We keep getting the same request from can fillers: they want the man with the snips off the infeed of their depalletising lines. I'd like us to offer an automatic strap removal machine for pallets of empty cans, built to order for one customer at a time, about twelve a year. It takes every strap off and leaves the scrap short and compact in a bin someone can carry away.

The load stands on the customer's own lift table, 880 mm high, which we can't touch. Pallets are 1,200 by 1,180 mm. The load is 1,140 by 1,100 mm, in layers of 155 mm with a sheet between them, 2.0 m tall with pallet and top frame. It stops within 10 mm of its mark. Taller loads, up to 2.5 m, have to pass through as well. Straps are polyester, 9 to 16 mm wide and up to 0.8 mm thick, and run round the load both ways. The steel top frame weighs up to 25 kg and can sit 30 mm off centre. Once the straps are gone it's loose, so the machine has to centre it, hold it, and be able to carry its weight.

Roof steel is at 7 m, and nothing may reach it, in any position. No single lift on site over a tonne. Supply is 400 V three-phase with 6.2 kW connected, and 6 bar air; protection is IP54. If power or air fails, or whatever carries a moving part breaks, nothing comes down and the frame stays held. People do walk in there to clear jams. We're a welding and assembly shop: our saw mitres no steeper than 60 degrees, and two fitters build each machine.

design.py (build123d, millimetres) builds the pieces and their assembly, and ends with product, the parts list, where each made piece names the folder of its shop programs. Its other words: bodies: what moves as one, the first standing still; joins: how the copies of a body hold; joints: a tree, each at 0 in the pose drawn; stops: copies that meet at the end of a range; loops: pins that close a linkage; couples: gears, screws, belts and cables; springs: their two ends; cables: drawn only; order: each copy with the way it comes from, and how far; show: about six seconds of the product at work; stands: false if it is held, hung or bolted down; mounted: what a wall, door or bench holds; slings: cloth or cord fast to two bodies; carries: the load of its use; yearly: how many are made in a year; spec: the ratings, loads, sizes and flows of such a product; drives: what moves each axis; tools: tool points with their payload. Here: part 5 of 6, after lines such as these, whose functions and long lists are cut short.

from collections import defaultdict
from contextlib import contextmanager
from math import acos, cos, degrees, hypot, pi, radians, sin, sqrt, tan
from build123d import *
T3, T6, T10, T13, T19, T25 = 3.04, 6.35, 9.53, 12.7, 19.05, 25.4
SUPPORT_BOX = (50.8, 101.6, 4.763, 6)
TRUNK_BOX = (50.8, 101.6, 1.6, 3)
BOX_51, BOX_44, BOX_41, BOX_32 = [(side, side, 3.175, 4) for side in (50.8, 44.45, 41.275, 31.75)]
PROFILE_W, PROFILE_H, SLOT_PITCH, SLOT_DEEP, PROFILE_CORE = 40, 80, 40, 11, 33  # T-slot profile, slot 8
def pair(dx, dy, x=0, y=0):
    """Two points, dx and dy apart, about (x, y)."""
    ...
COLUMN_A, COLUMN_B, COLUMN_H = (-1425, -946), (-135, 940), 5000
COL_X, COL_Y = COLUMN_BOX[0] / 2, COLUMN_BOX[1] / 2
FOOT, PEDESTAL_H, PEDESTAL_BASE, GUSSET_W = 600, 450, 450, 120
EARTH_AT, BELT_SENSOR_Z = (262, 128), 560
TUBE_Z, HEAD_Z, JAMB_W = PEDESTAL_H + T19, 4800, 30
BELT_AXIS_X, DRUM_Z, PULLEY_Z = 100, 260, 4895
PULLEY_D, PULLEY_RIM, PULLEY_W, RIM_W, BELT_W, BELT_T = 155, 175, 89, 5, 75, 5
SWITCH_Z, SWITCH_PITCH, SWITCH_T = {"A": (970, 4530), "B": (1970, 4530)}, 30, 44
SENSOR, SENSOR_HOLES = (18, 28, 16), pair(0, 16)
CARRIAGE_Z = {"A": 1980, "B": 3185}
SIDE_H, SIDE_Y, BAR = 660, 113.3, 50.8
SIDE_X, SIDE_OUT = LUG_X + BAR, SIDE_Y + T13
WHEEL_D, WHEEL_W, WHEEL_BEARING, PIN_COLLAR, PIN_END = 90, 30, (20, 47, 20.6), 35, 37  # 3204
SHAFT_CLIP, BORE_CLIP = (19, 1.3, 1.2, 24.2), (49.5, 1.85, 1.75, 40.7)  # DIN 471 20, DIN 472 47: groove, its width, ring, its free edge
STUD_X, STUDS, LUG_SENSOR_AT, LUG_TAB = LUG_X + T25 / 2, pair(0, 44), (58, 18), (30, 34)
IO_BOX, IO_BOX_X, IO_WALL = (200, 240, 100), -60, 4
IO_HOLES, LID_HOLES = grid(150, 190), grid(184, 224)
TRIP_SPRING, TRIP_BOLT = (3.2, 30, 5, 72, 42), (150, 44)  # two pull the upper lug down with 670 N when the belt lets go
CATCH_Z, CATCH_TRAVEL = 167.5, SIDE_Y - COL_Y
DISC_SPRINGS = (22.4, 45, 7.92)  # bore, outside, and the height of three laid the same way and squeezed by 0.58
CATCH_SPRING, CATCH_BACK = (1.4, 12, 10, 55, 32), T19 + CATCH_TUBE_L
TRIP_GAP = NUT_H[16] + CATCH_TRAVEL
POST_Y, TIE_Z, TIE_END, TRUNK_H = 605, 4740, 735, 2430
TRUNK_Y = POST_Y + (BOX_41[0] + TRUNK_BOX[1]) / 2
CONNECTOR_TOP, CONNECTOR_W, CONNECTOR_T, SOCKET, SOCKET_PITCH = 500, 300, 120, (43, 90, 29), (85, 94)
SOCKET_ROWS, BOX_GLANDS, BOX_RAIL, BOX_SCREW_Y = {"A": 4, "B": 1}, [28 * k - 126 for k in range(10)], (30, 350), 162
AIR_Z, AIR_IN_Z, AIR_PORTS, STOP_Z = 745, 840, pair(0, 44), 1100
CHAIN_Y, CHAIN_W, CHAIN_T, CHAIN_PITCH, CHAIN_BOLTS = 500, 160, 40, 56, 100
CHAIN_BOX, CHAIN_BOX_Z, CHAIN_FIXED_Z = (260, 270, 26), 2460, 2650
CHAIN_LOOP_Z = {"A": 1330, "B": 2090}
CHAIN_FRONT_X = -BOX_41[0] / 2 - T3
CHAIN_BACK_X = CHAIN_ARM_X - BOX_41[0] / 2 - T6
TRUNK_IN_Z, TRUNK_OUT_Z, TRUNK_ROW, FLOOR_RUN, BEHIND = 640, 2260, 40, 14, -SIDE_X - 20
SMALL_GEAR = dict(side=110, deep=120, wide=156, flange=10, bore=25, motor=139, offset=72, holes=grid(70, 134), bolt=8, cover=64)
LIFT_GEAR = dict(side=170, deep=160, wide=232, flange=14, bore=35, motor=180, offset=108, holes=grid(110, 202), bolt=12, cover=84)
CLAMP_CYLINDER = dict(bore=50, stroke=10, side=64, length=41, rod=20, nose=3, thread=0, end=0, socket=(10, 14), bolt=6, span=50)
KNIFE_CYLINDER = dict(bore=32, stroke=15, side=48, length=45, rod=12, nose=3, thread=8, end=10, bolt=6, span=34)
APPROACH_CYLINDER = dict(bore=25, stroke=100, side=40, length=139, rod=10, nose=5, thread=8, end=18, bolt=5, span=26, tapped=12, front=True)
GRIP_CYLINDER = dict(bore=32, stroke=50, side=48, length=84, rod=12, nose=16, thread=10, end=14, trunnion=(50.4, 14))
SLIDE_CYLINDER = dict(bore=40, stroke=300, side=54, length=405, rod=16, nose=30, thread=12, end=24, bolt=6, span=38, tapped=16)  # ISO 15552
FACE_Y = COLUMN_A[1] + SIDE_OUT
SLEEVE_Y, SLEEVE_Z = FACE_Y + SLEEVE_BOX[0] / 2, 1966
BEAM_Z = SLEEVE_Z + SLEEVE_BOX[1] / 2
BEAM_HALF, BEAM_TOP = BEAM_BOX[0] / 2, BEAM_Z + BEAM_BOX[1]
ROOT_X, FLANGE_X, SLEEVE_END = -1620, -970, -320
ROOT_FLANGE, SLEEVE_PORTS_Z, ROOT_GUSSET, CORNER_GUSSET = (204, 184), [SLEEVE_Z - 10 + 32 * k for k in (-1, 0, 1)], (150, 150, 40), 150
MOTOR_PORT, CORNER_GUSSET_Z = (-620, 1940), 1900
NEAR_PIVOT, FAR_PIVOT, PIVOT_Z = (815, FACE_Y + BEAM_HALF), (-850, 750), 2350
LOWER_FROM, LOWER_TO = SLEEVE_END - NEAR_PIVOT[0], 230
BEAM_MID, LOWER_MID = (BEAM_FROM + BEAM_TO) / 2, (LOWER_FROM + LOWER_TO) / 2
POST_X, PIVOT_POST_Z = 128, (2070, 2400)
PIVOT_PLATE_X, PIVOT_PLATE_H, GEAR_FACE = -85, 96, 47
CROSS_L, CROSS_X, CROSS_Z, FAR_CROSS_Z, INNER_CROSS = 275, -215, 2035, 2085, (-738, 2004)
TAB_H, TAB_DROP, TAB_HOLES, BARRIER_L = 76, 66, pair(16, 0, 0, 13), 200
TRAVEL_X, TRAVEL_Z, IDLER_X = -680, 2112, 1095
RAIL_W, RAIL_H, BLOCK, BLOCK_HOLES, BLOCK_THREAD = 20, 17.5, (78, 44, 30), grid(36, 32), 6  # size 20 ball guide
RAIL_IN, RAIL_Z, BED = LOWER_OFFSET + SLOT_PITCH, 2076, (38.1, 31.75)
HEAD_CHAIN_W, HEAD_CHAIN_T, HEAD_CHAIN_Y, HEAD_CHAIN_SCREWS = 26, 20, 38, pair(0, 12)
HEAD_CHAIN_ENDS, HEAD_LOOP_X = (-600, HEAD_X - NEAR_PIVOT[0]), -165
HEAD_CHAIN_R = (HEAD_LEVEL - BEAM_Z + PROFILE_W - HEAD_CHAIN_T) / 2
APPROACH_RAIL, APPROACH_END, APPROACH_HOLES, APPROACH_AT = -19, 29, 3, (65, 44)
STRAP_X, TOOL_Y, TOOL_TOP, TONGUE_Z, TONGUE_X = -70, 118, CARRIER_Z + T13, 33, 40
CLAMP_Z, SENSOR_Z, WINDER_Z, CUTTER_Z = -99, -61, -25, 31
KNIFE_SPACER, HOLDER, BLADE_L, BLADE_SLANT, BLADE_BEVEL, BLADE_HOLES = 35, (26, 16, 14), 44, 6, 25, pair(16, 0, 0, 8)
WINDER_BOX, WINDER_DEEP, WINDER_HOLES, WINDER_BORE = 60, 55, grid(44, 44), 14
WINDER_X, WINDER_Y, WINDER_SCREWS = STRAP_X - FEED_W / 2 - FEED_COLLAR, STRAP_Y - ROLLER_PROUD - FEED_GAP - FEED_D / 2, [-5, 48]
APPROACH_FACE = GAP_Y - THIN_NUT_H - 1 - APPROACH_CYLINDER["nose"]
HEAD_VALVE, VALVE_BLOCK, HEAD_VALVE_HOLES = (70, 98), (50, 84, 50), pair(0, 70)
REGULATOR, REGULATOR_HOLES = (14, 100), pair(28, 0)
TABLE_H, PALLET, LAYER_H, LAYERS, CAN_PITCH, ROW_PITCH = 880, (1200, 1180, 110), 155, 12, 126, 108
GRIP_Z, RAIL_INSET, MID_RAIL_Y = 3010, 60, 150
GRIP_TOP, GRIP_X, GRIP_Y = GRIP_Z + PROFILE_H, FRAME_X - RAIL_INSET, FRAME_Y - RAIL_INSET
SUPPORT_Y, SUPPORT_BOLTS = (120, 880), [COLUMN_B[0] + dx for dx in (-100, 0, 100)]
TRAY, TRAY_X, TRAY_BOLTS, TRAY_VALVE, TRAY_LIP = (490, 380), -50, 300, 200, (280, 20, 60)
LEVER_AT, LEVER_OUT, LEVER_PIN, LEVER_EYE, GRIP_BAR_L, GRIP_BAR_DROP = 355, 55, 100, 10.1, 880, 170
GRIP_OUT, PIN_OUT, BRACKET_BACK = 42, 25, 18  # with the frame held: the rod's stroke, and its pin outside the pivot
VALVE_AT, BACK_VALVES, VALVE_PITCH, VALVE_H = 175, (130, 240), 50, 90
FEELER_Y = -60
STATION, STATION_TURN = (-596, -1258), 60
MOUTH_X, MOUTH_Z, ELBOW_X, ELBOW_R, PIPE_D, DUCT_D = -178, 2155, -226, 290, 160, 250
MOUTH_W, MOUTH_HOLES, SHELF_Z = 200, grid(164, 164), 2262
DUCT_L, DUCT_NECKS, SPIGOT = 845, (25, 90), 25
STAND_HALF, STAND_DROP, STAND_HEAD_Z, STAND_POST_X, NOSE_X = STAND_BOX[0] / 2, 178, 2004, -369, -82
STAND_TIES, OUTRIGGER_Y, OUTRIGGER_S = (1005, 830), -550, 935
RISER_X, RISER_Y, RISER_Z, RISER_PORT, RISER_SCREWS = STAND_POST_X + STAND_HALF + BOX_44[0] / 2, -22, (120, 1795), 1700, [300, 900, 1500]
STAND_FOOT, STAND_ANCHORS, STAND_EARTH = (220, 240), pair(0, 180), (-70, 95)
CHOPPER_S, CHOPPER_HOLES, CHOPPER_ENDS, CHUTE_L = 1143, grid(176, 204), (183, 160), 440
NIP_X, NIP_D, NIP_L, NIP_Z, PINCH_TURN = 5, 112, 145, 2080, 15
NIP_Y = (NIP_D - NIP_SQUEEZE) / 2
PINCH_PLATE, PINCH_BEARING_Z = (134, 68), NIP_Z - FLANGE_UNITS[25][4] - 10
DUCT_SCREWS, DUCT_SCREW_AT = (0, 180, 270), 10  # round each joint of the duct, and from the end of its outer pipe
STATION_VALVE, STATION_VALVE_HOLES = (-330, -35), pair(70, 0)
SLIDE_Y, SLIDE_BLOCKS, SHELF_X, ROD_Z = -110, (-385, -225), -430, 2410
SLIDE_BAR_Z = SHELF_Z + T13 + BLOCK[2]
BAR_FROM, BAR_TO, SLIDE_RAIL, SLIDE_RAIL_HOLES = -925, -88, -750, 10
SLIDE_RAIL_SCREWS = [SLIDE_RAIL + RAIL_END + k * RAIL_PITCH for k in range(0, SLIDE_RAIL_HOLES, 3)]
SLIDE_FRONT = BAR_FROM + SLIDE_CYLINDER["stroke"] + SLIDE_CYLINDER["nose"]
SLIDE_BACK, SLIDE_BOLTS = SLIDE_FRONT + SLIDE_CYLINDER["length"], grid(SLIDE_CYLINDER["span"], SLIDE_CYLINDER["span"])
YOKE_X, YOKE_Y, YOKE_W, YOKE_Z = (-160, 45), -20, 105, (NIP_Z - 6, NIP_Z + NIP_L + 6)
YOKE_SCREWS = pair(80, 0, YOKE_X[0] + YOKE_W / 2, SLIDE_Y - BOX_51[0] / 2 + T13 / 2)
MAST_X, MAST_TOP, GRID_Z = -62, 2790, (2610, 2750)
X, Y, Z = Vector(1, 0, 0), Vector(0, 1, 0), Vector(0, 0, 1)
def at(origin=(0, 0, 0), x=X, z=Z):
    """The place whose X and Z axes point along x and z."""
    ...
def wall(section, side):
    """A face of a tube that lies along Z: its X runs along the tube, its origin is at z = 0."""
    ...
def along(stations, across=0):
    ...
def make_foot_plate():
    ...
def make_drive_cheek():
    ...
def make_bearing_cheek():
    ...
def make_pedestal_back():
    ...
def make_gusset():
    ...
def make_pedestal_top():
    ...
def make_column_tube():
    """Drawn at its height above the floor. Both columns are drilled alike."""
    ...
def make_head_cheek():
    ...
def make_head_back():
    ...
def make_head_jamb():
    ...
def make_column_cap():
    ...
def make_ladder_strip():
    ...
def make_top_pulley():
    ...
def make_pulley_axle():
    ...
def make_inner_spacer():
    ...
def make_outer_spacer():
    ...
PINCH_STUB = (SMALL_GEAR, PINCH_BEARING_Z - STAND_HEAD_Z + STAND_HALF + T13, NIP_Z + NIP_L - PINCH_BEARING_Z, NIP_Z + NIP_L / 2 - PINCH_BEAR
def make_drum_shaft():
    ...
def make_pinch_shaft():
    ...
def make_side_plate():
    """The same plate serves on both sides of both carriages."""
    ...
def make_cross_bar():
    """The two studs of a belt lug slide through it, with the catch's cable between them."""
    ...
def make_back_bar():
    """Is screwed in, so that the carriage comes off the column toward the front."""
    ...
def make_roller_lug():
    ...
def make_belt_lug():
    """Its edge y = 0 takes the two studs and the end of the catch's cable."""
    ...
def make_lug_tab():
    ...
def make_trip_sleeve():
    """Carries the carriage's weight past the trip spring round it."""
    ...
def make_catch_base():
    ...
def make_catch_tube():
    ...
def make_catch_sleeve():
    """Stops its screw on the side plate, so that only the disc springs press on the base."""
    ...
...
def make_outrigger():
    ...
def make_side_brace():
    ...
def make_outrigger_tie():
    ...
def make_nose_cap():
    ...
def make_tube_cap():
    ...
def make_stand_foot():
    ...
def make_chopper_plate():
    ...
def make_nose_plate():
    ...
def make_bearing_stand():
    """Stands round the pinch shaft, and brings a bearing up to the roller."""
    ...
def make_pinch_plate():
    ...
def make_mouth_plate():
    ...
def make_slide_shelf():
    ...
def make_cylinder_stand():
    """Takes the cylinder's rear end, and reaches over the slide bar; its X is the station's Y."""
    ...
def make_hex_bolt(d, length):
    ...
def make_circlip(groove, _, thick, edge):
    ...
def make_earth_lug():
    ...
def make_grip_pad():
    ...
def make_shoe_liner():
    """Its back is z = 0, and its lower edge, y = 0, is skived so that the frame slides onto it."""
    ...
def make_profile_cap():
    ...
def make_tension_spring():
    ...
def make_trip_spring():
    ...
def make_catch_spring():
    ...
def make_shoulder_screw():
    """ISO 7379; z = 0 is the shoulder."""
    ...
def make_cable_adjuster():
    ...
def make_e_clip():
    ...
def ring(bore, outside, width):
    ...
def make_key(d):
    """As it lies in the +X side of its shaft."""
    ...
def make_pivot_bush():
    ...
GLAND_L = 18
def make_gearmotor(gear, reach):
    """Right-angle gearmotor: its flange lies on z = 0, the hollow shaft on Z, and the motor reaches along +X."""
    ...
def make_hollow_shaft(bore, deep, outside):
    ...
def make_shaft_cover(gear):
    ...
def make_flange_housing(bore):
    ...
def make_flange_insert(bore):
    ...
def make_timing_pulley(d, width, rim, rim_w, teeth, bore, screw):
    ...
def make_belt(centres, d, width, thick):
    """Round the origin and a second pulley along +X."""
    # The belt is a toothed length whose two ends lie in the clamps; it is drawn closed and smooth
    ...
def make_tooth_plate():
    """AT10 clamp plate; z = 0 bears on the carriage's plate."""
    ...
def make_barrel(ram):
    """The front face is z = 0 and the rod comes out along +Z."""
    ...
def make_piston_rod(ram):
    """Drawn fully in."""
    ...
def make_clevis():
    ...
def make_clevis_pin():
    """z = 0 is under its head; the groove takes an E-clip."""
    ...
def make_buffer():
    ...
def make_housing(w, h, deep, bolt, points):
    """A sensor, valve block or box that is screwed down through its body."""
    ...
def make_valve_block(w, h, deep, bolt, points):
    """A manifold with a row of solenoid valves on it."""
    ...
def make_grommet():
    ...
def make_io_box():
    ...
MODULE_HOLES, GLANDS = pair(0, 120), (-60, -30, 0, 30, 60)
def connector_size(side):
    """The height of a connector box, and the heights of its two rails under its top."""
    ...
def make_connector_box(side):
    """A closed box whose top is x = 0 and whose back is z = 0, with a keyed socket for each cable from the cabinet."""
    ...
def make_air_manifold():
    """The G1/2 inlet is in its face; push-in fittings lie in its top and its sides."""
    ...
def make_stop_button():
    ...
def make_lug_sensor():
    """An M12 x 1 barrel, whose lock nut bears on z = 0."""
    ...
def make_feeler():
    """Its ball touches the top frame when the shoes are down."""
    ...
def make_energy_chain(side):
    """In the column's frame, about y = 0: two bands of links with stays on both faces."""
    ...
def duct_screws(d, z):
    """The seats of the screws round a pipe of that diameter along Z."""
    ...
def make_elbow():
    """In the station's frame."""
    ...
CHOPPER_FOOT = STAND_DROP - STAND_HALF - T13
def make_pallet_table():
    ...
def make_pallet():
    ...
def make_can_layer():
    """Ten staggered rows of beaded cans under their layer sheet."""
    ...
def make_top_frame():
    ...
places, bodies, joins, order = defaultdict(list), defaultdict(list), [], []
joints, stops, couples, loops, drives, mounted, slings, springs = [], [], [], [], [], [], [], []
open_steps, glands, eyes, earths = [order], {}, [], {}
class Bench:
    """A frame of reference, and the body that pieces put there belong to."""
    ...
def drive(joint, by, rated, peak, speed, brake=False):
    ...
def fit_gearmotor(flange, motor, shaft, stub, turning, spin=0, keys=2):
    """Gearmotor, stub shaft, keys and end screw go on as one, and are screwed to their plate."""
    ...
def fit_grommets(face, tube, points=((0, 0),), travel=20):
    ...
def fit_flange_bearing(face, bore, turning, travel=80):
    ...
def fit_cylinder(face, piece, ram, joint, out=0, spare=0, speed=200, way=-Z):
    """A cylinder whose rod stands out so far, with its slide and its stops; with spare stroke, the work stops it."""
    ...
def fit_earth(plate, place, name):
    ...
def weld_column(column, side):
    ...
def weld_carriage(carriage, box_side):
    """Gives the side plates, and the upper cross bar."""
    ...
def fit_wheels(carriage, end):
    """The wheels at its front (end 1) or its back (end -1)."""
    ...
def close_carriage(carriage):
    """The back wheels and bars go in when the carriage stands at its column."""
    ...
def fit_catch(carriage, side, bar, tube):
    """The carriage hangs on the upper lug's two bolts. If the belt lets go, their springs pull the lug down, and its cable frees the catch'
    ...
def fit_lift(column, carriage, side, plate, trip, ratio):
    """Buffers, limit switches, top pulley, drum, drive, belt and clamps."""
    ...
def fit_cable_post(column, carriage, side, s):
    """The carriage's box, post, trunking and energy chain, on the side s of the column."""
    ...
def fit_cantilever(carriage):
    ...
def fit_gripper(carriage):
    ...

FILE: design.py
def fit_station(station):
    def strut(name, way, *to):
        return station.put(name, strut_place(name).location, way, 250, weld=to)

    soles = [Pos(STRUTS[name][1] - Z * T13) * Rot(0, 0, turn) for name, turn in (("Stand post", 0), ("Stand diagonal", 0), ("Outrigger", 0), ("Side brace", 90))]
    with station.group("stand", Z, 50):
        feet = [station.put("Stand foot", sole) for sole in soles]
        post = strut("Stand post", Z, feet[0])
        ties = [strut(name, -X, post) for name in ("Upper tie", "Lower tie")]
        diagonal = strut("Stand diagonal", -UNDER, feet[1], post, *ties)
        head = strut("Stand head", X, diagonal)
        station.put("Nose cap", at(STRUTS["Stand head"][2], Y.cross(NOSE_CUT), NOSE_CUT), NOSE_CUT, weld=[head])
        tie = station.put("Outrigger tie", at(on_slope(OUTRIGGER_S + STAND_HALF, STAND_DROP, -STAND_HALF), UNDER, -Y), -Y, weld=[diagonal])
        outrigger = strut("Outrigger", -UNDER, feet[2], tie)
        station.put("Tube cap", at(STRUTS["Outrigger"][2], Y, -DOWNHILL), -DOWNHILL, weld=[outrigger])
        strut("Side brace", Z - Y, feet[3], post)
        station.put("Chopper plate", at(on_slope(CHOPPER_S, STAND_DROP - STAND_HALF), DOWNHILL, -UNDER), -UNDER, weld=[diagonal])
        nose = station.put("Nose plate", Pos(0, 0, STAND_HEAD_Z - STAND_HALF - T13), -Z, 60, weld=[head])
        neck = station.put("Bearing stand", Pos(NIP_X, NIP_Y, STAND_HEAD_Z - STAND_HALF), weld=[nose])
        station.put("Pinch plate", Pos(NIP_X, NIP_Y, PINCH_BEARING_Z - T13), weld=[neck])
        mouth = station.put("Mouth plate", at((MOUTH_X, 0, MOUTH_Z), Y, X), weld=[head])
        shelf = station.put("Slide shelf", Pos(0, 0, SHELF_Z), weld=[mouth])
        station.put("Cylinder stand", at((SLIDE_BACK, 0, 0), Y, X), weld=[shelf])
    mounted.extend(feet)
    fit_earth(station, soles[0] * Pos(*STAND_EARTH, T13) * Rot(0, 0, 90), "stand")
    station.rivet_nuts(6, at((RISER_X - BOX_44[0] / 2, RISER_Y, 0), Z, X), along(RISER_SCREWS), post)
    fit_grommets(station.on(Pos(RISER_X, RISER_Y, RISER_PORT) * wall(BOX_44, Y)), station.put("Stand riser", Pos(RISER_X, RISER_Y), X))
    station.screws("Button screw M6x20", at((RISER_X - BOX_44[0] / 2 + BOX_44[2], RISER_Y, 0), Z, X), along(RISER_SCREWS), BOX_44[0])
    station.put("Duct elbow", way=-X, travel=400)
    station.screws("Button screw M6x20", at((MOUTH_X + T13, 0, MOUTH_Z), Y, X), MOUTH_HOLES)

    flange = station.on(Pos(NIP_X, NIP_Y, STAND_HEAD_Z - STAND_HALF - T13) * Rot(0, 0, -PINCH_TURN) * at(x=-X, z=-Z))
    motor, shaft = fit_gearmotor(flange, "Pinch gearmotor", "Pinch shaft", PINCH_STUB, "pinch roller", keys=1)
    fit_flange_bearing(station.on(Pos(NIP_X, NIP_Y, PINCH_BEARING_Z)), 25, "pinch roller", 200)
    roller = flange.on(at((0, 0, PINCH_BEARING_Z - NIP_Z - PINCH_STUB[1]), X, -Z), "pinch roller")
    roller.put("Key for 25 shaft", Pos(0, 0, NIP_L / 2), X, 20, press=[shaft])
    driven = roller.put("Pinch roller", travel=200)
    roller.screws("Set screw M8x12", at((-SMALL_GEAR["bore"] / 2 - 12, 0, NIP_L / 2), Z, -X), deep=NIP_D / 2)
    flange.joint("pinch roller", "hinge")
    drive("pinch roller", motor, 30, 45, 600)  # 0.37 kW at 1400 rpm, 14:1, 85 per cent

    slide = station.on(body="discharge")
    rail = at((0, SLIDE_Y, SLIDE_BAR_Z), X, -Z)
    for x in SLIDE_BLOCKS:
        station.put("Guide block", rail * Pos(x, 0), -Y)
        station.screws("Cap screw M5x18", at((x, SLIDE_Y, SHELF_Z), X, -Z), BLOCK_HOLES)
    station.put("Valve terminal", Pos(*STATION_VALVE, SHELF_Z + T13) * Rot(0, 0, 90))
    station.screws("Cap screw M5x25", Pos(*STATION_VALVE, SHELF_Z + T13 + 14), STATION_VALVE_HOLES)
    with slide.group("discharge slide", X, 650):
        bar = slide.put("Slide bar", at((0, SLIDE_Y, SLIDE_BAR_Z + BOX_51[1] / 2), Y, X))
        slide.put("Rod lug", at((BAR_FROM - T13, SLIDE_Y, 0), Y, X), -X, weld=[bar])
        hanger = slide.put("Slide hanger", Pos(BAR_TO - BOX_32[0] / 2, SLIDE_Y, YOKE_Z[1] + T13), -Z, weld=[bar])
        upper = slide.put("Yoke plate", Pos(0, 0, YOKE_Z[1]), -Z, weld=[hanger])
        mast = slide.put("Mast", Pos(MAST_X, -NIP_Y), weld=[upper])
        slide.put("Yoke web", at((YOKE_X[0] + YOKE_W / 2, SLIDE_Y - BOX_51[0] / 2 + T13, sum(YOKE_Z) / 2), X, -Y), -Z)
        slide.screws("Cap screw M6x25", Pos(0, 0, YOKE_Z[1] + T13), YOKE_SCREWS)
        slide.put("Yoke plate", Pos(0, 0, YOKE_Z[0] - T13), -Z)
        slide.screws("Cap screw M6x25", at((0, 0, YOKE_Z[0] - T13), X, -Z), [(x, -y) for x, y in YOKE_SCREWS])
        slide.rivet_nuts(5, at((MAST_X + BOX_44[0] / 2, -NIP_Y, 0), Z, X), along(GRID_Z), mast)
        slide.rivet_nuts(5, rail, along(SLIDE_RAIL_SCREWS), bar)
        slide.put("Slide rail", rail, -Z, 40)
        slide.screws("Cap screw M5x25", rail * Pos(0, 0, RAIL_H - 8.5), along(SLIDE_RAIL_SCREWS))
        nip = slide.on(Pos(NIP_X, -NIP_Y, sum(YOKE_Z) / 2))
        _, idler = nip.unit([("Nip roller axle", Location(), None), ("Nip roller", Location(), "nip roller")], X)
        for s in (-1, 1):
            nip.screws("Cap screw M10x30", at((0, 0, s * ((YOKE_Z[1] - YOKE_Z[0]) / 2 + T13)), X, s * Z))
        slide.put("Light grid", Pos(MAST_X + BOX_44[0] / 2, -NIP_Y), X)
        slide.screws("Button screw M5x16", at((MAST_X + BOX_44[0] / 2 + 4, -NIP_Y, 0), Z, X), along(GRID_Z))
    nip.joint("nip roller", "hinge")
    couples.append({"follows": "nip roller", "drive": "pinch roller", "between": [idler, driven], "friction": True})
    ram = station.on(at((SLIDE_FRONT, SLIDE_Y, ROD_Z), Y, -X))
    fit_cylinder(ram, "Discharge cylinder", SLIDE_CYLINDER, "discharge", SLIDE_CYLINDER["stroke"], speed=300, way=-Y)
    station.screws("Cap screw M6x25", at((SLIDE_BACK + T13, SLIDE_Y, ROD_Z), Y, X), SLIDE_BOLTS)
    slide.screws("Nut M12x1.25", at((BAR_FROM - T13, SLIDE_Y, ROD_Z), Y, -X))

    duct, chopper = station.on(at(on_slope(0), Y, DOWNHILL)), station.on(at(on_slope(CHOPPER_S), DOWNHILL, -UNDER))
    duct.put("Spiral duct", way=[40 * Z, -300 * Y])
    _, rotor, motor = chopper.unit([("Chopper housing", Location(), None), ("Chopper rotor", at(z=Y), "chopper"), ("Chopper motor", at((0, 85, 0), -X, Y), None)], X, 300)
    chopper.screws("Cap screw M8x20", Pos(0, 0, 10 - CHOPPER_FOOT), CHOPPER_HOLES)
    inlet, outlet = CHOPPER_S - CHOPPER_ENDS[0], CHOPPER_S + CHOPPER_ENDS[1]
    duct.put("Chute", Pos(0, 0, outlet - SPIGOT), Z, 60)
    for d, s in ((PIPE_D + 2, DUCT_SCREW_AT), (PIPE_D + 4, inlet + DUCT_SCREW_AT), (PIPE_D + 4, outlet - DUCT_SCREW_AT)):
        for seat in duct_screws(d, s):
            duct.screws("Tapping screw 4.2x9.5", seat)
    chopper.joint("chopper", "hinge", Y)
    drive("chopper", [motor, rotor], 14, 30, 2880, True)  # 0.75 kW at 1440 rpm, 3:1
    mounted.append(station.put("Chip bin", way=-X, travel=600))  # it only stands on the floor, and is carried off when full


def set_load(floor):
    mounted.append(below := floor.put("Pallet table", way=X, travel=1500))
    with floor.group("load", X, 1500):
        pile = floor.on(body="load")
        below = pile.put("Pallet", Pos(0, 0, TABLE_H))
        for k in range(LAYERS):
            below = pile.put("Can layer", Pos(0, 0, TABLE_H + PALLET[2] + k * LAYER_H), rests=[below])
        pile.put("Top frame", Pos(0, 0, TABLE_H + PALLET[2] + LAYERS * LAYER_H), rests=[below])
    floor.joint("load", "slide", X, [0, 1500], (0, 0, TABLE_H), comes_out=True, lifts_off=True, after={"lift A": 1950, "lift B": 760})  # the line's conveyor moves it


floor = Bench(Location(), "frame")
column_a, column_b = floor.on(Pos(*COLUMN_A)), floor.on(Pos(*COLUMN_B) * Rot(0, 0, -90))
carriage_a, carriage_b = column_a.on(Pos(0, 0, CARRIAGE_Z["A"]), "lift A"), column_b.on(Pos(0, 0, CARRIAGE_Z["B"]), "lift B")
cutter, gripper, station = floor.on(body="lift A"), floor.on(body="lift B"), floor.on(Pos(*STATION) * Rot(0, 0, STATION_TURN))
near_beam, far_beam = cutter.on(Pos(*NEAR_PIVOT)), cutter.on(Pos(*FAR_PIVOT) * Rot(0, 0, 90))

tube = weld_column(column_a, "A")
with carriage_a.group("carriage A", X, 450):
    plates, bar = weld_carriage(carriage_a, -1)
    root = cutter.put("Root tube", at((ROOT_X, SLEEVE_Y, SLEEVE_Z), Y, X), Y, weld=plates[:1])
    cutter.put("Root flange", at((FLANGE_X - T19, SLEEVE_Y, SLEEVE_Z), Y, X), X, weld=[root])
    cutter.put("Root gusset", at((COLUMN_A[0] + SIDE_X, FACE_Y, BEAM_Z), X, -Y), -Y, weld=[root, plates[0]])
    fit_wheels(carriage_a, 1)
close_carriage(carriage_a)
fit_lift(column_a, carriage_a, "A", plates[0], fit_catch(carriage_a, "A", bar, tube), 35)
fit_cable_post(column_a, carriage_a, "A", -1)

set_load(floor)
tube = weld_column(column_b, "B")
with carriage_b.group("carriage B", [200 * Z, 450 * X]):
    plates, bar = weld_carriage(carriage_b, 1)
    tubes = [gripper.put("Support tube", at((COLUMN_B[0] + s * (SIDE_OUT + SUPPORT_BOX[0] / 2), SUPPORT_Y[0], GRIP_TOP + T13 + SUPPORT_BOX[1] / 2), X, Y), s * X, weld=[plate]) for s, plate in zip((1, -1), plates)]
    gripper.put("Support plate", Pos(COLUMN_B[0], 0, GRIP_TOP), -Z, weld=tubes)
    fit_wheels(carriage_b, 1)
    fit_gripper(gripper)
close_carriage(carriage_b)
fit_lift(column_b, carriage_b, "B", plates[0], fit_catch(carriage_b, "B", bar, tube), 40)
fit_cable_post(column_b, carriage_b, "B", 1)

fit_station(station)
near_head, far_head = fit_cantilever(cutter)


# Electrics. Inverters, PLC and safety controller stand in the cabinet, whose cables plug into the two connector boxes.
# Sockets of box A: one for each of its nine motors, with that motor's brake, encoder and thermal protector; fieldbus and 24 V; sensors; stop button
# Sockets of box B: lift motor; fieldbus, 24 V and sensors; stop button
# Rails:  400 V 3~, 20 A from the cabinet's main switch, through the safety contactors to the inverters
#         24 V DC, 10 A from the cabinet's power supply: brakes, fieldbus modules, valves, sensors
#         6 bar air from the service unit, through the dump valve, to the G1/2 inlet of each air manifold, and from there to the four valve terminals
# Lift A, lift B   1.5 kW, 3.4 A (6.8 peak): 2.2 kW inverters with brake output and encoder input; hybrid cable 4 x 1.5 + brake + encoder
# Near and far arm 0.25 kW, 0.8 A (1.6 peak): 0.55 kW inverters with brake output and encoder input; hybrid cable 4 x 1 + brake + encoder
# Both travels     0.37 kW, 1.1 A (2.2 peak): 0.55 kW inverters with encoder input; hybrid cable 4 x 1 + encoder
# Both winders     400 W, 1 A (4 peak): 4 A servo amplifiers; hybrid cable 4 x 0.75 + encoder, through the head's chain
# Pinch roller     0.37 kW, 1.1 A, and chopper 0.75 kW, 1.8 A: a motor starter each, the chopper's with brake output; cable 4 x 1.5 (+ brake)
# Each motor has a thermal protector in its winding, and a breaker in the cabinet
# Earth: a green-yellow core to each motor, and a 6 mm2 lead from the connector boxes to its own screw on each column, carriage and post, and on the stand
# Belt sensors and lug sensors: a slack or broken belt stops the lift; the catches need neither air nor current
# Limit switches and belt sensors: PLC inputs, by sensor cables to the connector boxes
# Light barriers, lug sensors and feeler: inputs of the carriages' fieldbus modules; strap sensors, light grid and reed switches: inputs of the valve terminals
# Valve terminals, each with its own 5/2 valves: one on each head (clamp, knife, approach), on the gripper (two grips) and on the stand (discharge)
# Each grip cylinder has a pilot check valve block, which keeps it shut when the air is dumped
# Stop buttons: two channels to the safety controller, which ramps the drives down, opens the contactors, sets the brakes and then dumps the air
# The machine works inside the line's fence, whose door switches and light curtains lie in the same two channels

cables = []
MOTOR, DRAG, SIGNAL, AIR, EARTH = "black rubber", "#d9731a rubber", "dark grey plastic", "#2f6fc0 plastic", "#7fb520 plastic"
LANES = ["near arm", "far arm", "travel pulley", "far travel pulley", "bus", "winder", "far winder", "earth", "air", "far air"]
GLAND_X = TRUNK_BOX[0] / 2 + T6 + CONNECTOR_T / 2
UNDER_BEAM = BEAM_Z - PROFILE_W - 16
HEAD_SLACK_Z, SLIDE_SLACK = -160, (125, 2200)  # loops that hang under each head for its approach, and behind the elbow for the discharge slide


def cable(d, finish, *runs):
    """Each run is a bench and the corners on it; a fourth number is a corner's bend radius."""
    corners = [(bench.body, Vector(bench.point(*p[:3])), p[3] if len(p) > 3 else 3.5 * d) for bench, *points in runs for p in points]
    legs = [b[1] - a[1] for a, b in zip(corners, corners[1:])]
    marks = [(*corners[0][:2], legs[0].normalized())]
    for (body, p, radius), before, after in zip(corners[1:], legs, legs[1:]):
        cut = min(radius * tan(radians(before.get_angle(after)) / 2), 0.49 * before.length, 0.49 * after.length)
        marks += [(body, p + s * cut * leg.normalized(), leg.normalized()) for s, leg in ((-1, before), (1, after))]
    marks.append((*corners[-1][:2], legs[-1].normalized()))
    cables.append({"d": d, "finish": finish, "through": [[body, [round(v, 1) for v in p], [round(v, 3) for v in way]] for body, p, way in marks]})


def through_chain(column, side, s, name):
    """From the connector box or the air manifold up the trunking, and through the energy chain; also the chain's last point."""
    lane = LANES.index(name)
    row, place = divmod(lane, 4)
    y, x, rise = s * TRUNK_Y + ((-27.5, -16.5, 16.5, 27.5) * 2 + (-22, 22))[lane], 5 * row - 10, row * TRUNK_ROW
    if "air" in name:
        start = [(GLAND_X - 30, y, AIR_Z + 20), (GLAND_X - 30, y, AIR_IN_Z), (x, y, AIR_IN_Z)]
    else:
        gland = s * TRUNK_Y + BOX_GLANDS[1 + 2 * place + row]
        start = [(GLAND_X, gland, CONNECTOR_TOP + GLAND_L), (GLAND_X, gland, CONNECTOR_TOP + 55), (GLAND_X, y, TRUNK_IN_Z + rise), (x, y, TRUNK_IN_Z + rise)]
    down, up, track = CHAIN_FRONT_X - CHAIN_T / 2, CHAIN_BACK_X - CHAIN_T / 2, s * (CHAIN_Y - 67.5 + 15 * lane)
    riser, turn, radius = (-37 - 11 * place, s * (POST_Y - 14 + 12 * row)), CHAIN_BOX_Z + CHAIN_BOX[1] + 50 - 3 * lane, (down - up) / 2
    loop = CHAIN_LOOP_Z[side] - radius
    fixed = [*start, (-x, y, TRUNK_OUT_Z + rise), (-75, y, TRUNK_OUT_Z + rise), (*riser, CHAIN_BOX_Z - 40)]
    fixed += [(*riser, turn, 50), (down, track, turn, 50), (down, track, loop, radius), (up, track, loop, radius)]
    return (column, *fixed), (up, track)


def from_floor(column, side, s, gland, x, *points):
    """Out of a gland under the connector box, counted from the column, and along the floor as far as x."""
    y = s * (TRUNK_Y + BOX_GLANDS[gland])
    return column, (GLAND_X, y, CONNECTOR_TOP - connector_size(side)[0] - GLAND_L), (GLAND_X, y, FLOOR_RUN), (x, y, FLOOR_RUN), *points


def at_module(s, end, gland):
    """From the fieldbus module out through a gland in the top (end 1) or bottom (end -1) of its box."""
    x, y = IO_BOX_X + gland, s * (SIDE_OUT + IO_BOX[2] / 2)
    return [(IO_BOX_X + gland / 3, y - s * 20, end * 70), (x, y, end * 102), (x, y, end * (215 + gland / 4))]


def wire_column(column, carriage, side, s):
    gland, across = glands[f"drum {side}"], COL_Y + LIFT_GEAR["offset"] + 0.66 * LIFT_GEAR["motor"]
    front = FOOT / 2 + 40
    cable(13, MOTOR, from_floor(column, side, s, 1, front, (front, across, FLOOR_RUN), (BELT_AXIS_X, across, FLOOR_RUN)), (gland[0], (0, 0, 0)))
    cable(5, EARTH, from_floor(column, side, s, 2, front + 14, (front + 14, EARTH_AT[1], T25 + 8)), (earths[f"column {side}"], (21, 0, 3)))
    cable(5, SIGNAL, from_floor(column, side, s, 3, front + 24, (front + 24, -55, 50), (COL_X + 30, -55, 50), (COL_X + 30, -55, BELT_SENSOR_Z - 50), (COL_X + 8, -55, BELT_SENSOR_Z), (COL_X + 8, -SENSOR[0] / 2, BELT_SENSOR_Z)))
    for k, z in enumerate(SWITCH_Z[side]):
        x, y, back = -COL_X - 13, 34 + 7 * k, -front - 8 * k
        cable(5, SIGNAL, from_floor(column, side, s, 8 * k, back, (back, y, FLOOR_RUN), (x - 25, y, 90), (x - 25, y, TUBE_Z), (x, y, TUBE_Z + 80), (x, y, z), (x, 15, z)))
    first, last, top = s * TRUNK_Y + BOX_GLANDS[0], s * TRUNK_Y + BOX_GLANDS[-1], CONNECTOR_TOP + GLAND_L
    cable(5, EARTH, (column, (GLAND_X, first, top), (GLAND_X, first, top + 50)), (earths[f"post {side}"], (70, 0, 3), (21, 0, 3)))
    x = -TRUNK_BOX[0] / 2 - T6 - 25
    cable(7, SIGNAL, (column, (GLAND_X, last, top), (GLAND_X, last, top + 80), (x, last, top + 80), (x, s * TRUNK_Y, AIR_Z), (x, s * TRUNK_Y, STOP_Z - 36 - GLAND_L)))

    chain, (x, y) = through_chain(column, side, s, "bus")
    bus = at_module(s, -1, 0)[::-1]
    cable(8, SIGNAL, chain, (carriage, (x, y, -80), (-150, s * 300, -80), (-130, s * 260, bus[0][2]), *bus))
    chain, (x, y) = through_chain(column, side, s, "earth")
    cable(5, EARTH, chain, (carriage, (x, y, 40)), (earths[carriage.body], (90, 0, 60), (60, 0, 3), (21, 0, 3)))
    y, z, out = s * (SIDE_OUT + 80), SIDE_H / 2 + LUG_SENSOR_AT[1], at_module(s, -1, 30)
    cable(5, SIGNAL, (carriage, *out, (65, y, out[-1][2]), (65, y, 90), (STUD_X, y, 160), (STUD_X, y, z), (STUD_X, s * (LUG_SENSOR_AT[0] + T6 + 30), z)))

    # The catch's Bowden cable: its sheath runs between the two adjusters, and its wire from the lug to the bolt
    under, beside, low = SIDE_H / 2 - BAR, SIDE_OUT + 170, CATCH_Z + 50
    cable(4, "black plastic", (carriage.on(body=f"trip {side}"), (STUD_X, 0, SIDE_H / 2 + TRIP_GAP + 10)),
          (carriage, (STUD_X, 0, under), (STUD_X, 0, low, 40), (SIDE_X + 50, 0, low, 40), (SIDE_X + 50, beside, low, 80), (0, beside, CATCH_Z, 60), (0, SIDE_OUT + CATCH_BACK, CATCH_Z)),
          (carriage.on(body=f"catch {side}"), (0, SIDE_OUT + CATCH_BACK - CATCH_SPRING[4] - 10, CATCH_Z)))


def into_sleeve(source, dy, z):
    """Round the back of the column into the root tube, from a lane of the chain or from a gland of the carriage's box."""
    lane = LANES.index(source) if source in LANES else len(LANES) + GLANDS.index(source)
    dz, behind = z - CARRIAGE_Z["A"], BEHIND - 14 - 3 * lane
    last = (behind, -250, dz), (behind, SLEEVE_Y + dy - COLUMN_A[1], dz)
    if source in GLANDS:
        out = at_module(-1, 1, source)
        return [(carriage_a, *out, (-200, -230, out[-1][2]), *last)]
    chain, (x, y) = through_chain(column_a, "A", -1, source)
    return [chain, (carriage_a, (x, y, dz), *last)]


def to_near_beam(source, dy, dz):
    return *into_sleeve(source, dy, UNDER_BEAM + dz), (cutter, (SLEEVE_END, SLEEVE_Y + dy, UNDER_BEAM + dz))


def to_far_beam(source, port, dy):
    z = SLEEVE_PORTS_Z[port]
    return *into_sleeve(source, 8 + dy, z), (far_beam, (SLEEVE_Y + 8 + dy - FAR_PIVOT[1], dy, z), (LOWER_FROM, dy, z))


def wire_head(head, prefix, beam, out, feeds):
    """The feeds bring the winder's cable, the air and the fieldbus to the end of the beam's sleeve."""
    tools, inset, (valve_x, valve_y) = head.on(body=f"{prefix}approach"), HEAD_CHAIN_T / 2 + 1.5, HEAD_VALVE
    left, right, under = valve_x - VALVE_BLOCK[0] / 2, valve_x + VALVE_BLOCK[0] / 2, -VALVE_BLOCK[2]

    def along_chain(dy):
        y, low, radius = -out * (RAIL_IN + HEAD_CHAIN_Y + dy), BEAM_Z - PROFILE_W + inset, HEAD_CHAIN_R + HEAD_CHAIN_T / 2 - inset
        x = HEAD_LOOP_X + radius
        return beam, (LOWER_FROM + 160, y, UNDER_BEAM), (LOWER_FROM + 280, y, low), (x, y, low, radius), (x, y, low + 2 * radius, radius)

    x, y = WINDER_X - WINDER_DEEP / 2, HEAD_CHAIN_Y - 7
    onward = (x, y, -inset), (x, y, 80), (x, WINDER_Y - 27, 80)
    turned_back = (38, y, -inset), (38, 62, -55), (x - 80, 62, -55), (x - 80, WINDER_Y, 80), (x - 27, WINDER_Y, 80)
    cable(8, DRAG, *feeds[0], along_chain(-7), (head, *(onward if out < 0 else turned_back)))
    for k, (finish, dy) in enumerate(((AIR, 1), (SIGNAL, 7.5))):
        x, y = left - 81 + 7 * k if out < 0 else right + 26 - 7 * k, valve_y - 11 - dy + 1
        cable(6, finish, *feeds[1 + k], along_chain(dy), (head, (x, HEAD_CHAIN_Y + dy, -inset), (x, y, -inset), (left if out < 0 else right, y, -inset)))
    for k in (0, 1):
        x, y = STRAP_X + CLAMP_CYLINDER["side"] / 2, TOOL_Y - 33 + 22 * k
        cable(4, AIR, (head, (valve_x + 12 * k, valve_y, under), (valve_x + 12 * k, valve_y, HEAD_SLACK_Z, 30)), (tools, (x + 30, y, HEAD_SLACK_Z, 30), (x + 30, y, CLAMP_Z), (x, y, CLAMP_Z)))
        x, y, port = STRAP_X + KNIFE_CYLINDER["side"] / 2, valve_y - 22 + 8 * k, TOOL_Y - KNIFE_SPACER - 38 + 27 * k
        cable(4, AIR, (head, (right, y, -30), (right + 17, y, -30), (right + 17, y, 85)), (tools, (x + 13, 45 + 10 * k, 85), (x + 13, port, 25), (x, port, 25)))
    x, z = APPROACH_AT[0] + APPROACH_CYLINDER["side"] / 2, APPROACH_AT[1]
    front, rear = APPROACH_FACE - 12, APPROACH_FACE - APPROACH_CYLINDER["length"] + 12
    cable(4, AIR, (head, (right, valve_y + 18, -30), (right + 17, valve_y + 18, -30), (right + 17, front, z), (x, front, z)))
    cable(4, AIR, (head, (left, REGULATOR[1], -8), (REGULATOR[0] + 19, REGULATOR[1], -8)))
    cable(4, AIR, (head, (REGULATOR[0], REGULATOR[1] + 10, -8), (REGULATOR[0], 150, -8), (right + 25, 150, -8), (right + 25, rear, z), (x, rear, z)))
    cable(4, SIGNAL, (head, (left + 10, 74, under), (left + 10, 74, HEAD_SLACK_Z, 30)), (tools, (-20, 70, HEAD_SLACK_Z, 30), (-20, 70, SENSOR_Z), (STRAP_X, 70, SENSOR_Z), (STRAP_X, TOOL_Y - 22, SENSOR_Z)))


def wire_cantilever():
    gland_y = SMALL_GEAR["offset"] + 0.66 * SMALL_GEAR["motor"]

    def to_arm(beam, out, name):
        return (beam, (LOWER_FROM + 150, -out * 14, UNDER_BEAM), (0, -out * 14, UNDER_BEAM), (0, out * (GEAR_FACE + gland_y), UNDER_BEAM)), (glands[name][1], (0, 0, 0))

    def to_eye(root):
        y = TAB_HOLES[0][1] - TAB_DROP
        return root, (0, y, 30), (0, y, CROSS_L - BARRIER_L)

    cable(10, DRAG, *to_near_beam("near arm", -19, 0), *to_arm(near_beam, -1, "near arm"))
    cable(10, DRAG, *to_far_beam("far arm", 2, -3), *to_arm(far_beam, 1, "far arm"))
    x, z = MOTOR_PORT
    cable(10, DRAG, *into_sleeve("travel pulley", -8, z + 4), (cutter, (x, SLEEVE_Y - 8, z + 4), (x, FACE_Y - 60, z + 4), (TRAVEL_X, FACE_Y - T13 - gland_y, z + 90)), (glands["travel pulley"][0], (0, 0, 0)))
    y = BEAM_HALF + T13 + gland_y
    cable(10, DRAG, *to_far_beam("far travel pulley", 1, -3), (far_beam, (LOWER_FROM + 150, -26, UNDER_BEAM), (POST_X, -26, UNDER_BEAM), (POST_X, y, UNDER_BEAM), (2 * BEAM_MID + NEAR_PIVOT[0] - TRAVEL_X, y, UNDER_BEAM)), (glands["far travel pulley"][0], (0, 0, 0)))
    outer, inner, remote = eyes
    cable(5, SIGNAL, *to_near_beam(-60, -30, 0), (near_beam, (CROSS_X, 0, UNDER_BEAM)), to_eye(outer))
    cable(5, SIGNAL, *into_sleeve(-30, -8, z - 5), (cutter, (x, SLEEVE_Y - 8, z - 5), (x, FACE_Y - 42, z - 5)), to_eye(inner))
    cable(5, SIGNAL, *to_far_beam(0, 2, 6), (far_beam, (LOWER_FROM + 150, 0, UNDER_BEAM), (CROSS_X, 0, UNDER_BEAM), (CROSS_X, BEAM_HALF + 12, UNDER_BEAM)), to_eye(remote))
    wire_head(near_head, "", near_beam, -1, [to_near_beam("winder", -8, 0), to_near_beam("air", -8, -12), to_near_beam(30, -19, -12)])
    wire_head(far_head, "far ", far_beam, 1, [to_far_beam("far winder", 0, -4), to_far_beam("far air", 0, 5), to_far_beam(60, 1, 6)])


def wire_gripper():
    valve_x, valve_y, top = TRAY_X + TRAY_VALVE, (GRIP_Y + MID_RAIL_Y) / 2, GRIP_Z + VALVE_BLOCK[2]
    chain, (x, y) = through_chain(column_b, "B", 1, "air")
    between = sum(BACK_VALVES) / 2
    inboard = (x, y, 70), (x, between - COLUMN_B[0], 70)  # the hose passes between the carriage and the chain box
    cable(8, AIR, chain, (carriage_b, *inboard), (gripper, (between, GRIP_Y + 150, GRIP_TOP + 110), (between, GRIP_Y - 40, GRIP_TOP + 40), (valve_x, valve_y + 80, top - 20), (valve_x, valve_y + 42, top - 20)))
    cable(6, SIGNAL, (carriage_b, *at_module(1, 1, -60)), (gripper, (valve_x - 60, COLUMN_B[1], GRIP_TOP + 360), (valve_x - 60, valve_y, GRIP_TOP + 60), (valve_x - 60, valve_y, top - 20), (valve_x - 25, valve_y, top - 20)))
    beside, low = GRIP_Z + PROFILE_H / 2, GRIP_Z - 21
    cable(5, SIGNAL, (carriage_b, *at_module(1, -1, 60)), (gripper, (30, GRIP_Y + 200, low), (30, MID_RAIL_Y - 28, low), (-90, MID_RAIL_Y - 28, beside), (120 - GRIP_X, MID_RAIL_Y - 28, beside), (90 - GRIP_X, FEELER_Y, low), (-18 - GRIP_X, FEELER_Y, low)))
    ram, port_z, arch = GRIP_CYLINDER, GRIP_Z + PROFILE_H / 2 + LEVER_PIN + GRIP_CYLINDER["side"] / 2, GRIP_TOP + 190
    rails = ("right grip", Pos(GRIP_X, 0), (-VALVE_AT, VALVE_AT), -18), ("back grip", Pos(0, GRIP_Y) * Rot(0, 0, 90), [-x for x in BACK_VALVES[::-1]], 18)
    for name, place, checks, dy in rails:
        rail = gripper.on(place)
        for k, (check, y) in enumerate(zip(checks, (-LEVER_AT, LEVER_AT))):
            for j, port in enumerate((BRACKET_BACK + 12, BRACKET_BACK + ram["length"] - 12)):
                start, side = (valve_x + 18 - 24 * k - 12 * j, valve_y + dy), GRIP_TOP + 50 + 20 * j
                cable(6, AIR, (gripper, (*start, top), (*start, side + 30)), (rail, (-70, check, side), (-20, check, side)))
                cable(6, AIR, (rail, (8 - 16 * j, check, GRIP_TOP + VALVE_H), (8 - 16 * j, check, arch - 20 * j, 60)), (rail.on(body=f"{name} cylinder {k + 1}"), (-port, y, arch - 20 * j, 60), (-port, y, port_z)))


def wire_station():
    def up_the_post(lane):
        dx, dz = ((-5, -2), (6, -3), (2, 6))[lane]
        x, y = RISER_X + dx, RISER_Y - 1.5 * dz
        return station, (x, 200, FLOOR_RUN), (x, y, 50), (x, y, RISER_PORT + dz, 20), (x, STAND_HALF + 33, RISER_PORT + dz)

    def to_valve(lane):
        behind, z = (STAND_POST_X - 25 + 12 * lane, STAND_HALF + 8), STAND_HEAD_Z + 25 - 8 * lane
        x, y, end = MOUTH_X + T13 + 8 * lane + 2, MOUTH_W / 2 - 6, STATION_VALVE[0] + 45 - 30 * lane
        return station, (*behind, RISER_PORT + 90), (*behind, z), (x, behind[1], z), (x, y, STAND_HEAD_Z + 80), (x, y, top - 30 + 8 * lane), (end, 40, top - 20), (end, STATION_VALVE[1] + VALVE_BLOCK[0] / 2, top - 20)

    top, front, (valve_x, valve_y) = SHELF_Z + T13 + VALVE_BLOCK[2], FOOT / 2 - 60, STATION_VALVE
    cable(10, MOTOR, from_floor(column_a, "A", -1, 4, front), up_the_post(0), (glands["pinch roller"][1], (90, 0, 0), (0, 0, 0)))
    x, y = GLAND_X - 30, -TRUNK_Y - CONNECTOR_W / 2 - 45
    cable(8, AIR, (column_a, (x, -TRUNK_Y - 45, AIR_Z), (x, y, AIR_Z), (x, y, FLOOR_RUN), (front, y, FLOOR_RUN)), up_the_post(1), to_valve(1))
    cable(6, SIGNAL, from_floor(column_a, "A", -1, 5, front), up_the_post(2), to_valve(2))
    cable(5, EARTH, from_floor(column_a, "A", -1, 6, front), (earths["stand"], (120, 0, 3), (21, 0, 3)))
    box = station.on(at(on_slope(CHOPPER_S), DOWNHILL, -UNDER) * at((0, 85, 0), -X, Y))
    cable(10, MOTOR, from_floor(column_a, "A", -1, 9, front), (station, (-900, 200, FLOOR_RUN), (-900, -305, FLOOR_RUN), (on_slope(CHOPPER_S + 260).X, -305, FLOOR_RUN)), (box, (-220, 50, 220), (-45, 50, 220)))
    half, over = SLIDE_CYLINDER["side"] / 2, ROD_Z + 60
    for s, x in ((-1, SLIDE_FRONT + 15), (1, SLIDE_BACK - 15)):
        cable(6, AIR, (station, (valve_x, valve_y + 12 * s, top), (valve_x, valve_y + 12 * s, over), (x, SLIDE_Y, over), (x, SLIDE_Y, ROD_Z + half)))
    cable(4, SIGNAL, (station, (valve_x - 18, valve_y, top), (valve_x - 18, valve_y, ROD_Z), (valve_x - 18, SLIDE_Y + half, ROD_Z)))  # reed switches
    x, (y, low) = MAST_X + BOX_44[0] / 2 + 22, SLIDE_SLACK
    slack = (valve_x, y, ROD_Z - 30, 50), (valve_x, y, low, 50), (valve_x + 100, y, low, 50), (valve_x + 100, y, ROD_Z - 60, 50)
    cable(5, SIGNAL, (station, (valve_x + 18, valve_y, top), (valve_x + 18, valve_y, ROD_Z - 30), *slack), (station.on(body="discharge"), (-100, -15, ROD_Z - 60, 50), (x, -15, ROD_Z - 60, 50), (x, -NIP_Y, ROD_Z + 100), (x, -NIP_Y, GRID_Z[0] + 8)))


wire_column(column_a, carriage_a, "A", -1)
wire_column(column_b, carriage_b, "B", 1)
wire_cantilever()
wire_gripper()
wire_station()


def copies(name, shape):
    return [place * shape for place in places[name]]


if __name__ == "__main__":
    assembly = Compound(children=[
        *copies("Foot plate", make_foot_plate()),  # Foot plate
        *copies("Drive cheek", make_drive_cheek()),  # Drive cheek
        *copies("Bearing cheek", make_bearing_cheek()),  # Bearing cheek
        *copies("Pedestal back", make_pedestal_back()),  # Pedestal back

        *copies("Gusset", make_gusset()),  # Gusset
        *copies("Pedestal top", make_pedestal_top()),  # Pedestal top
        *copies("Column tube", make_column_tube()),  # Column tube
        *copies("Head cheek", make_head_cheek()),  # Head cheek
        *copies("Head back", make_head_back()),  # Head back
        *copies("Head jamb", make_head_jamb()),  # Head jamb
        *copies("Column cap", make_column_cap()),  # Column cap
        *copies("Ladder strip", make_ladder_strip()),  # Ladder strip
        *copies("Earth lug", make_earth_lug()),  # Earth lug
        *copies("Side plate", make_side_plate()),  # Side plate
        *copies("Cross bar", make_cross_bar()),  # Cross bar
        *copies("Back bar", make_back_bar()),  # Back bar
        *copies("Lug tab", make_lug_tab()),  # Lug tab
        *copies("Belt lug", make_belt_lug()),  # Belt lug
        *copies("Roller lug", make_roller_lug()),  # Roller lug
        *copies("Root tube", make_root_tube()),  # Root tube
        *copies("Root flange", make_root_flange()),  # Root flange
        *copies("Root gusset", make_root_gusset()),  # Root gusset
        *copies("Guide wheel", make_guide_wheel()),  # Guide wheel
        *copies("Wheel bearing inner", ring(20, 29, WHEEL_BEARING[2])),  # Wheel bearing inner
        *copies("Wheel bearing outer", ring(29.1, *WHEEL_BEARING[1:])),  # Wheel bearing outer
        *copies("Bore circlip", make_circlip(*BORE_CLIP)),  # Bore circlip
        *copies("Wheel pin", make_wheel_pin()),  # Wheel pin
        *copies("Shaft circlip", make_circlip(*SHAFT_CLIP)),  # Shaft circlip
        *copies("Buffer", make_buffer()),  # Buffer
        *copies("Limit switch", make_housing(44, 30, SWITCH_T, 5, pair(SWITCH_PITCH, 0))),  # Limit switch
        *copies("Belt sensor", make_housing(*SENSOR, 4, SENSOR_HOLES)),  # Belt sensor
        *copies("Outer spacer", make_outer_spacer()),  # Outer spacer
        *copies("Top pulley", make_top_pulley()),  # Top pulley
        *copies("Inner spacer", make_inner_spacer()),  # Inner spacer
        *copies("Pulley bearing inner", ring(25, 33.6, 15)),  # Pulley bearing inner
        *copies("Pulley bearing outer", ring(33.7, 52, 15)),  # Pulley bearing outer
        *copies("Pulley axle", make_pulley_axle()),  # Pulley axle
        *copies("Lift drum", make_timing_pulley(PULLEY_D, PULLEY_W, PULLEY_RIM, RIM_W, 50, 35, 8)),  # Lift drum
        *copies("Drum shaft", make_drum_shaft()),  # Drum shaft
        *copies("Key for 35 shaft", make_key(35)),  # Key for 35 shaft
        *copies("Lift gearmotor A", make_gearmotor(LIFT_GEAR, 500)),  # Lift gearmotor A
        *copies("Lift gearmotor A output", make_hollow_shaft(35, LIFT_GEAR["deep"], 55)),  # Lift gearmotor A output
        *copies("Lift end washer", ring(10.5, 48, 3)),  # Lift end washer
        *copies("Lift shaft cover", make_shaft_cover(LIFT_GEAR)),  # Lift shaft cover
        *copies("Flange bearing 35", make_flange_housing(35)),  # Flange bearing 35
        *copies("Flange bearing 35 insert", make_flange_insert(35)),  # Flange bearing 35 insert
        *copies("Lift belt", make_belt(PULLEY_Z - DRUM_Z, PULLEY_D, BELT_W, BELT_T)),  # Lift belt
        *copies("Clamp plate", make_clamp_plate()),  # Clamp plate
        *copies("Tooth plate", make_tooth_plate()),  # Tooth plate
        *copies("Cable adjuster", make_cable_adjuster()),  # Cable adjuster
        *copies("Trip bolt", make_hex_bolt(16, TRIP_BOLT[0])),  # Trip bolt
        *copies("Trip sleeve", make_trip_sleeve()),  # Trip sleeve
        *copies("Trip spring", make_trip_spring()),  # Trip spring
        *copies("Tension spring", make_tension_spring()),  # Tension spring
        *copies("Catch base", make_catch_base()),  # Catch base
        *copies("Catch tube", make_catch_tube()),  # Catch tube
        *copies("Catch cap", make_catch_cap()),  # Catch cap
        *copies("Catch bolt", make_catch_bolt()),  # Catch bolt
        *copies("Catch spring", make_catch_spring()),  # Catch spring
        *copies("Catch sleeve", make_catch_sleeve()),  # Catch sleeve
        *copies("Catch washer", make_catch_washer()),  # Catch washer
        *copies("Disc springs", ring(*DISC_SPRINGS)),  # Disc springs
        *copies("Lug sensor", make_lug_sensor()),  # Lug sensor
        *copies("Carriage box", make_io_box()),  # Carriage box
        *copies("Fieldbus module", make_housing(60, 140, 28, 4, MODULE_HOLES)),  # Fieldbus module
        *copies("Carriage box lid", make_housing(*IO_BOX[:2], IO_WALL, 5, LID_HOLES)),  # Carriage box lid
        *copies("Post foot", make_post_foot()),  # Post foot
        *copies("Post", make_post()),  # Post
        *copies("Trunking", make_trunking()),  # Trunking
        *copies("Trunk cap", make_trunk_cap()),  # Trunk cap
        *copies("Box rail", make_box_rail()),  # Box rail
        *copies("Post pad", make_post_pad()),  # Post pad
        *copies("Tie bar", make_tie_bar()),  # Tie bar
        *copies("Tie foot", make_tie_foot()),  # Tie foot
        *copies("Grommet", make_grommet()),  # Grommet
        *copies("Air manifold", make_air_manifold()),  # Air manifold
        *copies("Connector box A", make_connector_box("A")),  # Connector box A
        *copies("Connector box B", make_connector_box("B")),  # Connector box B
        *copies("Stop button", make_stop_button()),  # Stop button
        *copies("Chain box", make_chain_box()),  # Chain box
        *copies("Chain arm", make_chain_arm()),  # Chain arm
        *copies("Chain plate", make_chain_plate()),  # Chain plate
        *copies("Energy chain A", make_energy_chain("A")),  # Energy chain A
        *copies("Pallet table", make_pallet_table()),  # Pallet table
        *copies("Pallet", make_pallet()),  # Pallet
        *copies("Can layer", make_can_layer()),  # Can layer
        *copies("Top frame", make_top_frame()),  # Top frame
        *copies("Support tube", make_support_tube()),  # Support tube
        *copies("Support plate", make_support_plate()),  # Support plate
        *copies("Front rail", make_front_rail()),  # Front rail
        *copies("Left rail", make_left_rail()),  # Left rail
        *copies("Right rail", make_right_rail()),  # Right rail
        *copies("Back rail", make_back_rail()),  # Back rail
        *copies("Middle rail", make_middle_rail()),  # Middle rail
        *copies("Corner plate", make_corner_plate()),  # Corner plate
        *copies("Right shoe", make_right_shoe()),  # Right shoe
        *copies("Left shoe", make_left_shoe()),  # Left shoe
        *copies("Shoe liner", make_shoe_liner()),  # Shoe liner
        *copies("Profile cap", make_profile_cap()),  # Profile cap
        *copies("Tee plate", make_tee_plate()),  # Tee plate
        *copies("Valve tray", make_valve_tray()),  # Valve tray
        *copies("Valve terminal", make_valve_block(*VALVE_BLOCK, 5, HEAD_VALVE_HOLES)),  # Valve terminal
        *copies("Feeler switch", make_feeler()),  # Feeler switch
        *copies("Low brace", make_low_brace()),  # Low brace
        *copies("Brace spacer", make_brace_spacer()),  # Brace spacer
        *copies("Top brace", make_top_brace()),  # Top brace
        *copies("Check valve block", make_valve_block(40, 68, VALVE_H, 8, pair(0, VALVE_PITCH))),  # Check valve block
        *copies("Shaft block", make_shaft_block()),  # Shaft block
        *copies("Grip bar", make_grip_bar()),  # Grip bar
        *copies("Grip lever", make_grip_lever()),  # Grip lever
        *copies("Pivot bush", make_pivot_bush()),  # Pivot bush
        *copies("Grip pad", make_grip_pad()),  # Grip pad
        *copies("Lever shaft", make_lever_shaft()),  # Lever shaft
        *copies("Cylinder bracket", make_cylinder_bracket()),  # Cylinder bracket
        *copies("Grip cylinder", make_barrel(GRIP_CYLINDER)),  # Grip cylinder
        *copies("Grip cylinder rod", make_piston_rod(GRIP_CYLINDER)),  # Grip cylinder rod
        *copies("Rod clevis", make_clevis()),  # Rod clevis
        *copies("Trunnion screw", make_shoulder_screw()),  # Trunnion screw
        *copies("Clevis pin", make_clevis_pin()),  # Clevis pin
        *copies("Clevis clip", make_e_clip()),  # Clevis clip
        *copies("Lift gearmotor B", make_gearmotor(LIFT_GEAR, 500)),  # Lift gearmotor B
        *copies("Lift gearmotor B output", make_hollow_shaft(35, LIFT_GEAR["deep"], 55)),  # Lift gearmotor B output
        *copies("Energy chain B", make_energy_chain("B")),  # Energy chain B
        *copies("Stand foot", make_stand_foot()),  # Stand foot
        *copies("Stand post", make_stand_post()),  # Stand post
        *copies("Upper tie", make_upper_tie()),  # Upper tie
        *copies("Lower tie", make_lower_tie()),  # Lower tie
        *copies("Stand diagonal", make_stand_diagonal()),  # Stand diagonal
        *copies("Stand head", make_stand_head()),  # Stand head
        *copies("Nose cap", make_nose_cap()),  # Nose cap
        *copies("Outrigger tie", make_outrigger_tie()),  # Outrigger tie
        *copies("Outrigger", make_outrigger()),  # Outrigger
        *copies("Tube cap", make_tube_cap()),  # Tube cap
        *copies("Side brace", make_side_brace()),  # Side brace
        *copies("Chopper plate", make_chopper_plate()),  # Chopper plate
        *copies("Nose plate", make_nose_plate()),  # Nose plate
        *copies("Bearing stand", make_bearing_stand()),  # Bearing stand
        *copies("Pinch plate", make_pinch_plate()),  # Pinch plate
        *copies("Mouth plate", make_mouth_plate()),  # Mouth plate
        *copies("Slide shelf", make_slide_shelf()),  # Slide shelf
        *copies("Cylinder stand", make_cylinder_stand()),  # Cylinder stand
        *copies("Stand riser", make_stand_riser()),  # Stand riser
        *copies("Duct elbow", make_elbow()),  # Duct elbow
        *copies("Pinch shaft", make_pinch_shaft()),  # Pinch shaft
        *copies("Key for 25 shaft", make_key(25)),  # Key for 25 shaft
        *copies("Pinch gearmotor", make_gearmotor(SMALL_GEAR, 298)),  # Pinch gearmotor
        *copies("Pinch gearmotor output", make_hollow_shaft(25, SMALL_GEAR["deep"], 45)),  # Pinch gearmotor output
        *copies("Small end washer", ring(10.5, 36, 3)),  # Small end washer
        *copies("Small shaft cover", make_shaft_cover(SMALL_GEAR)),  # Small shaft cover
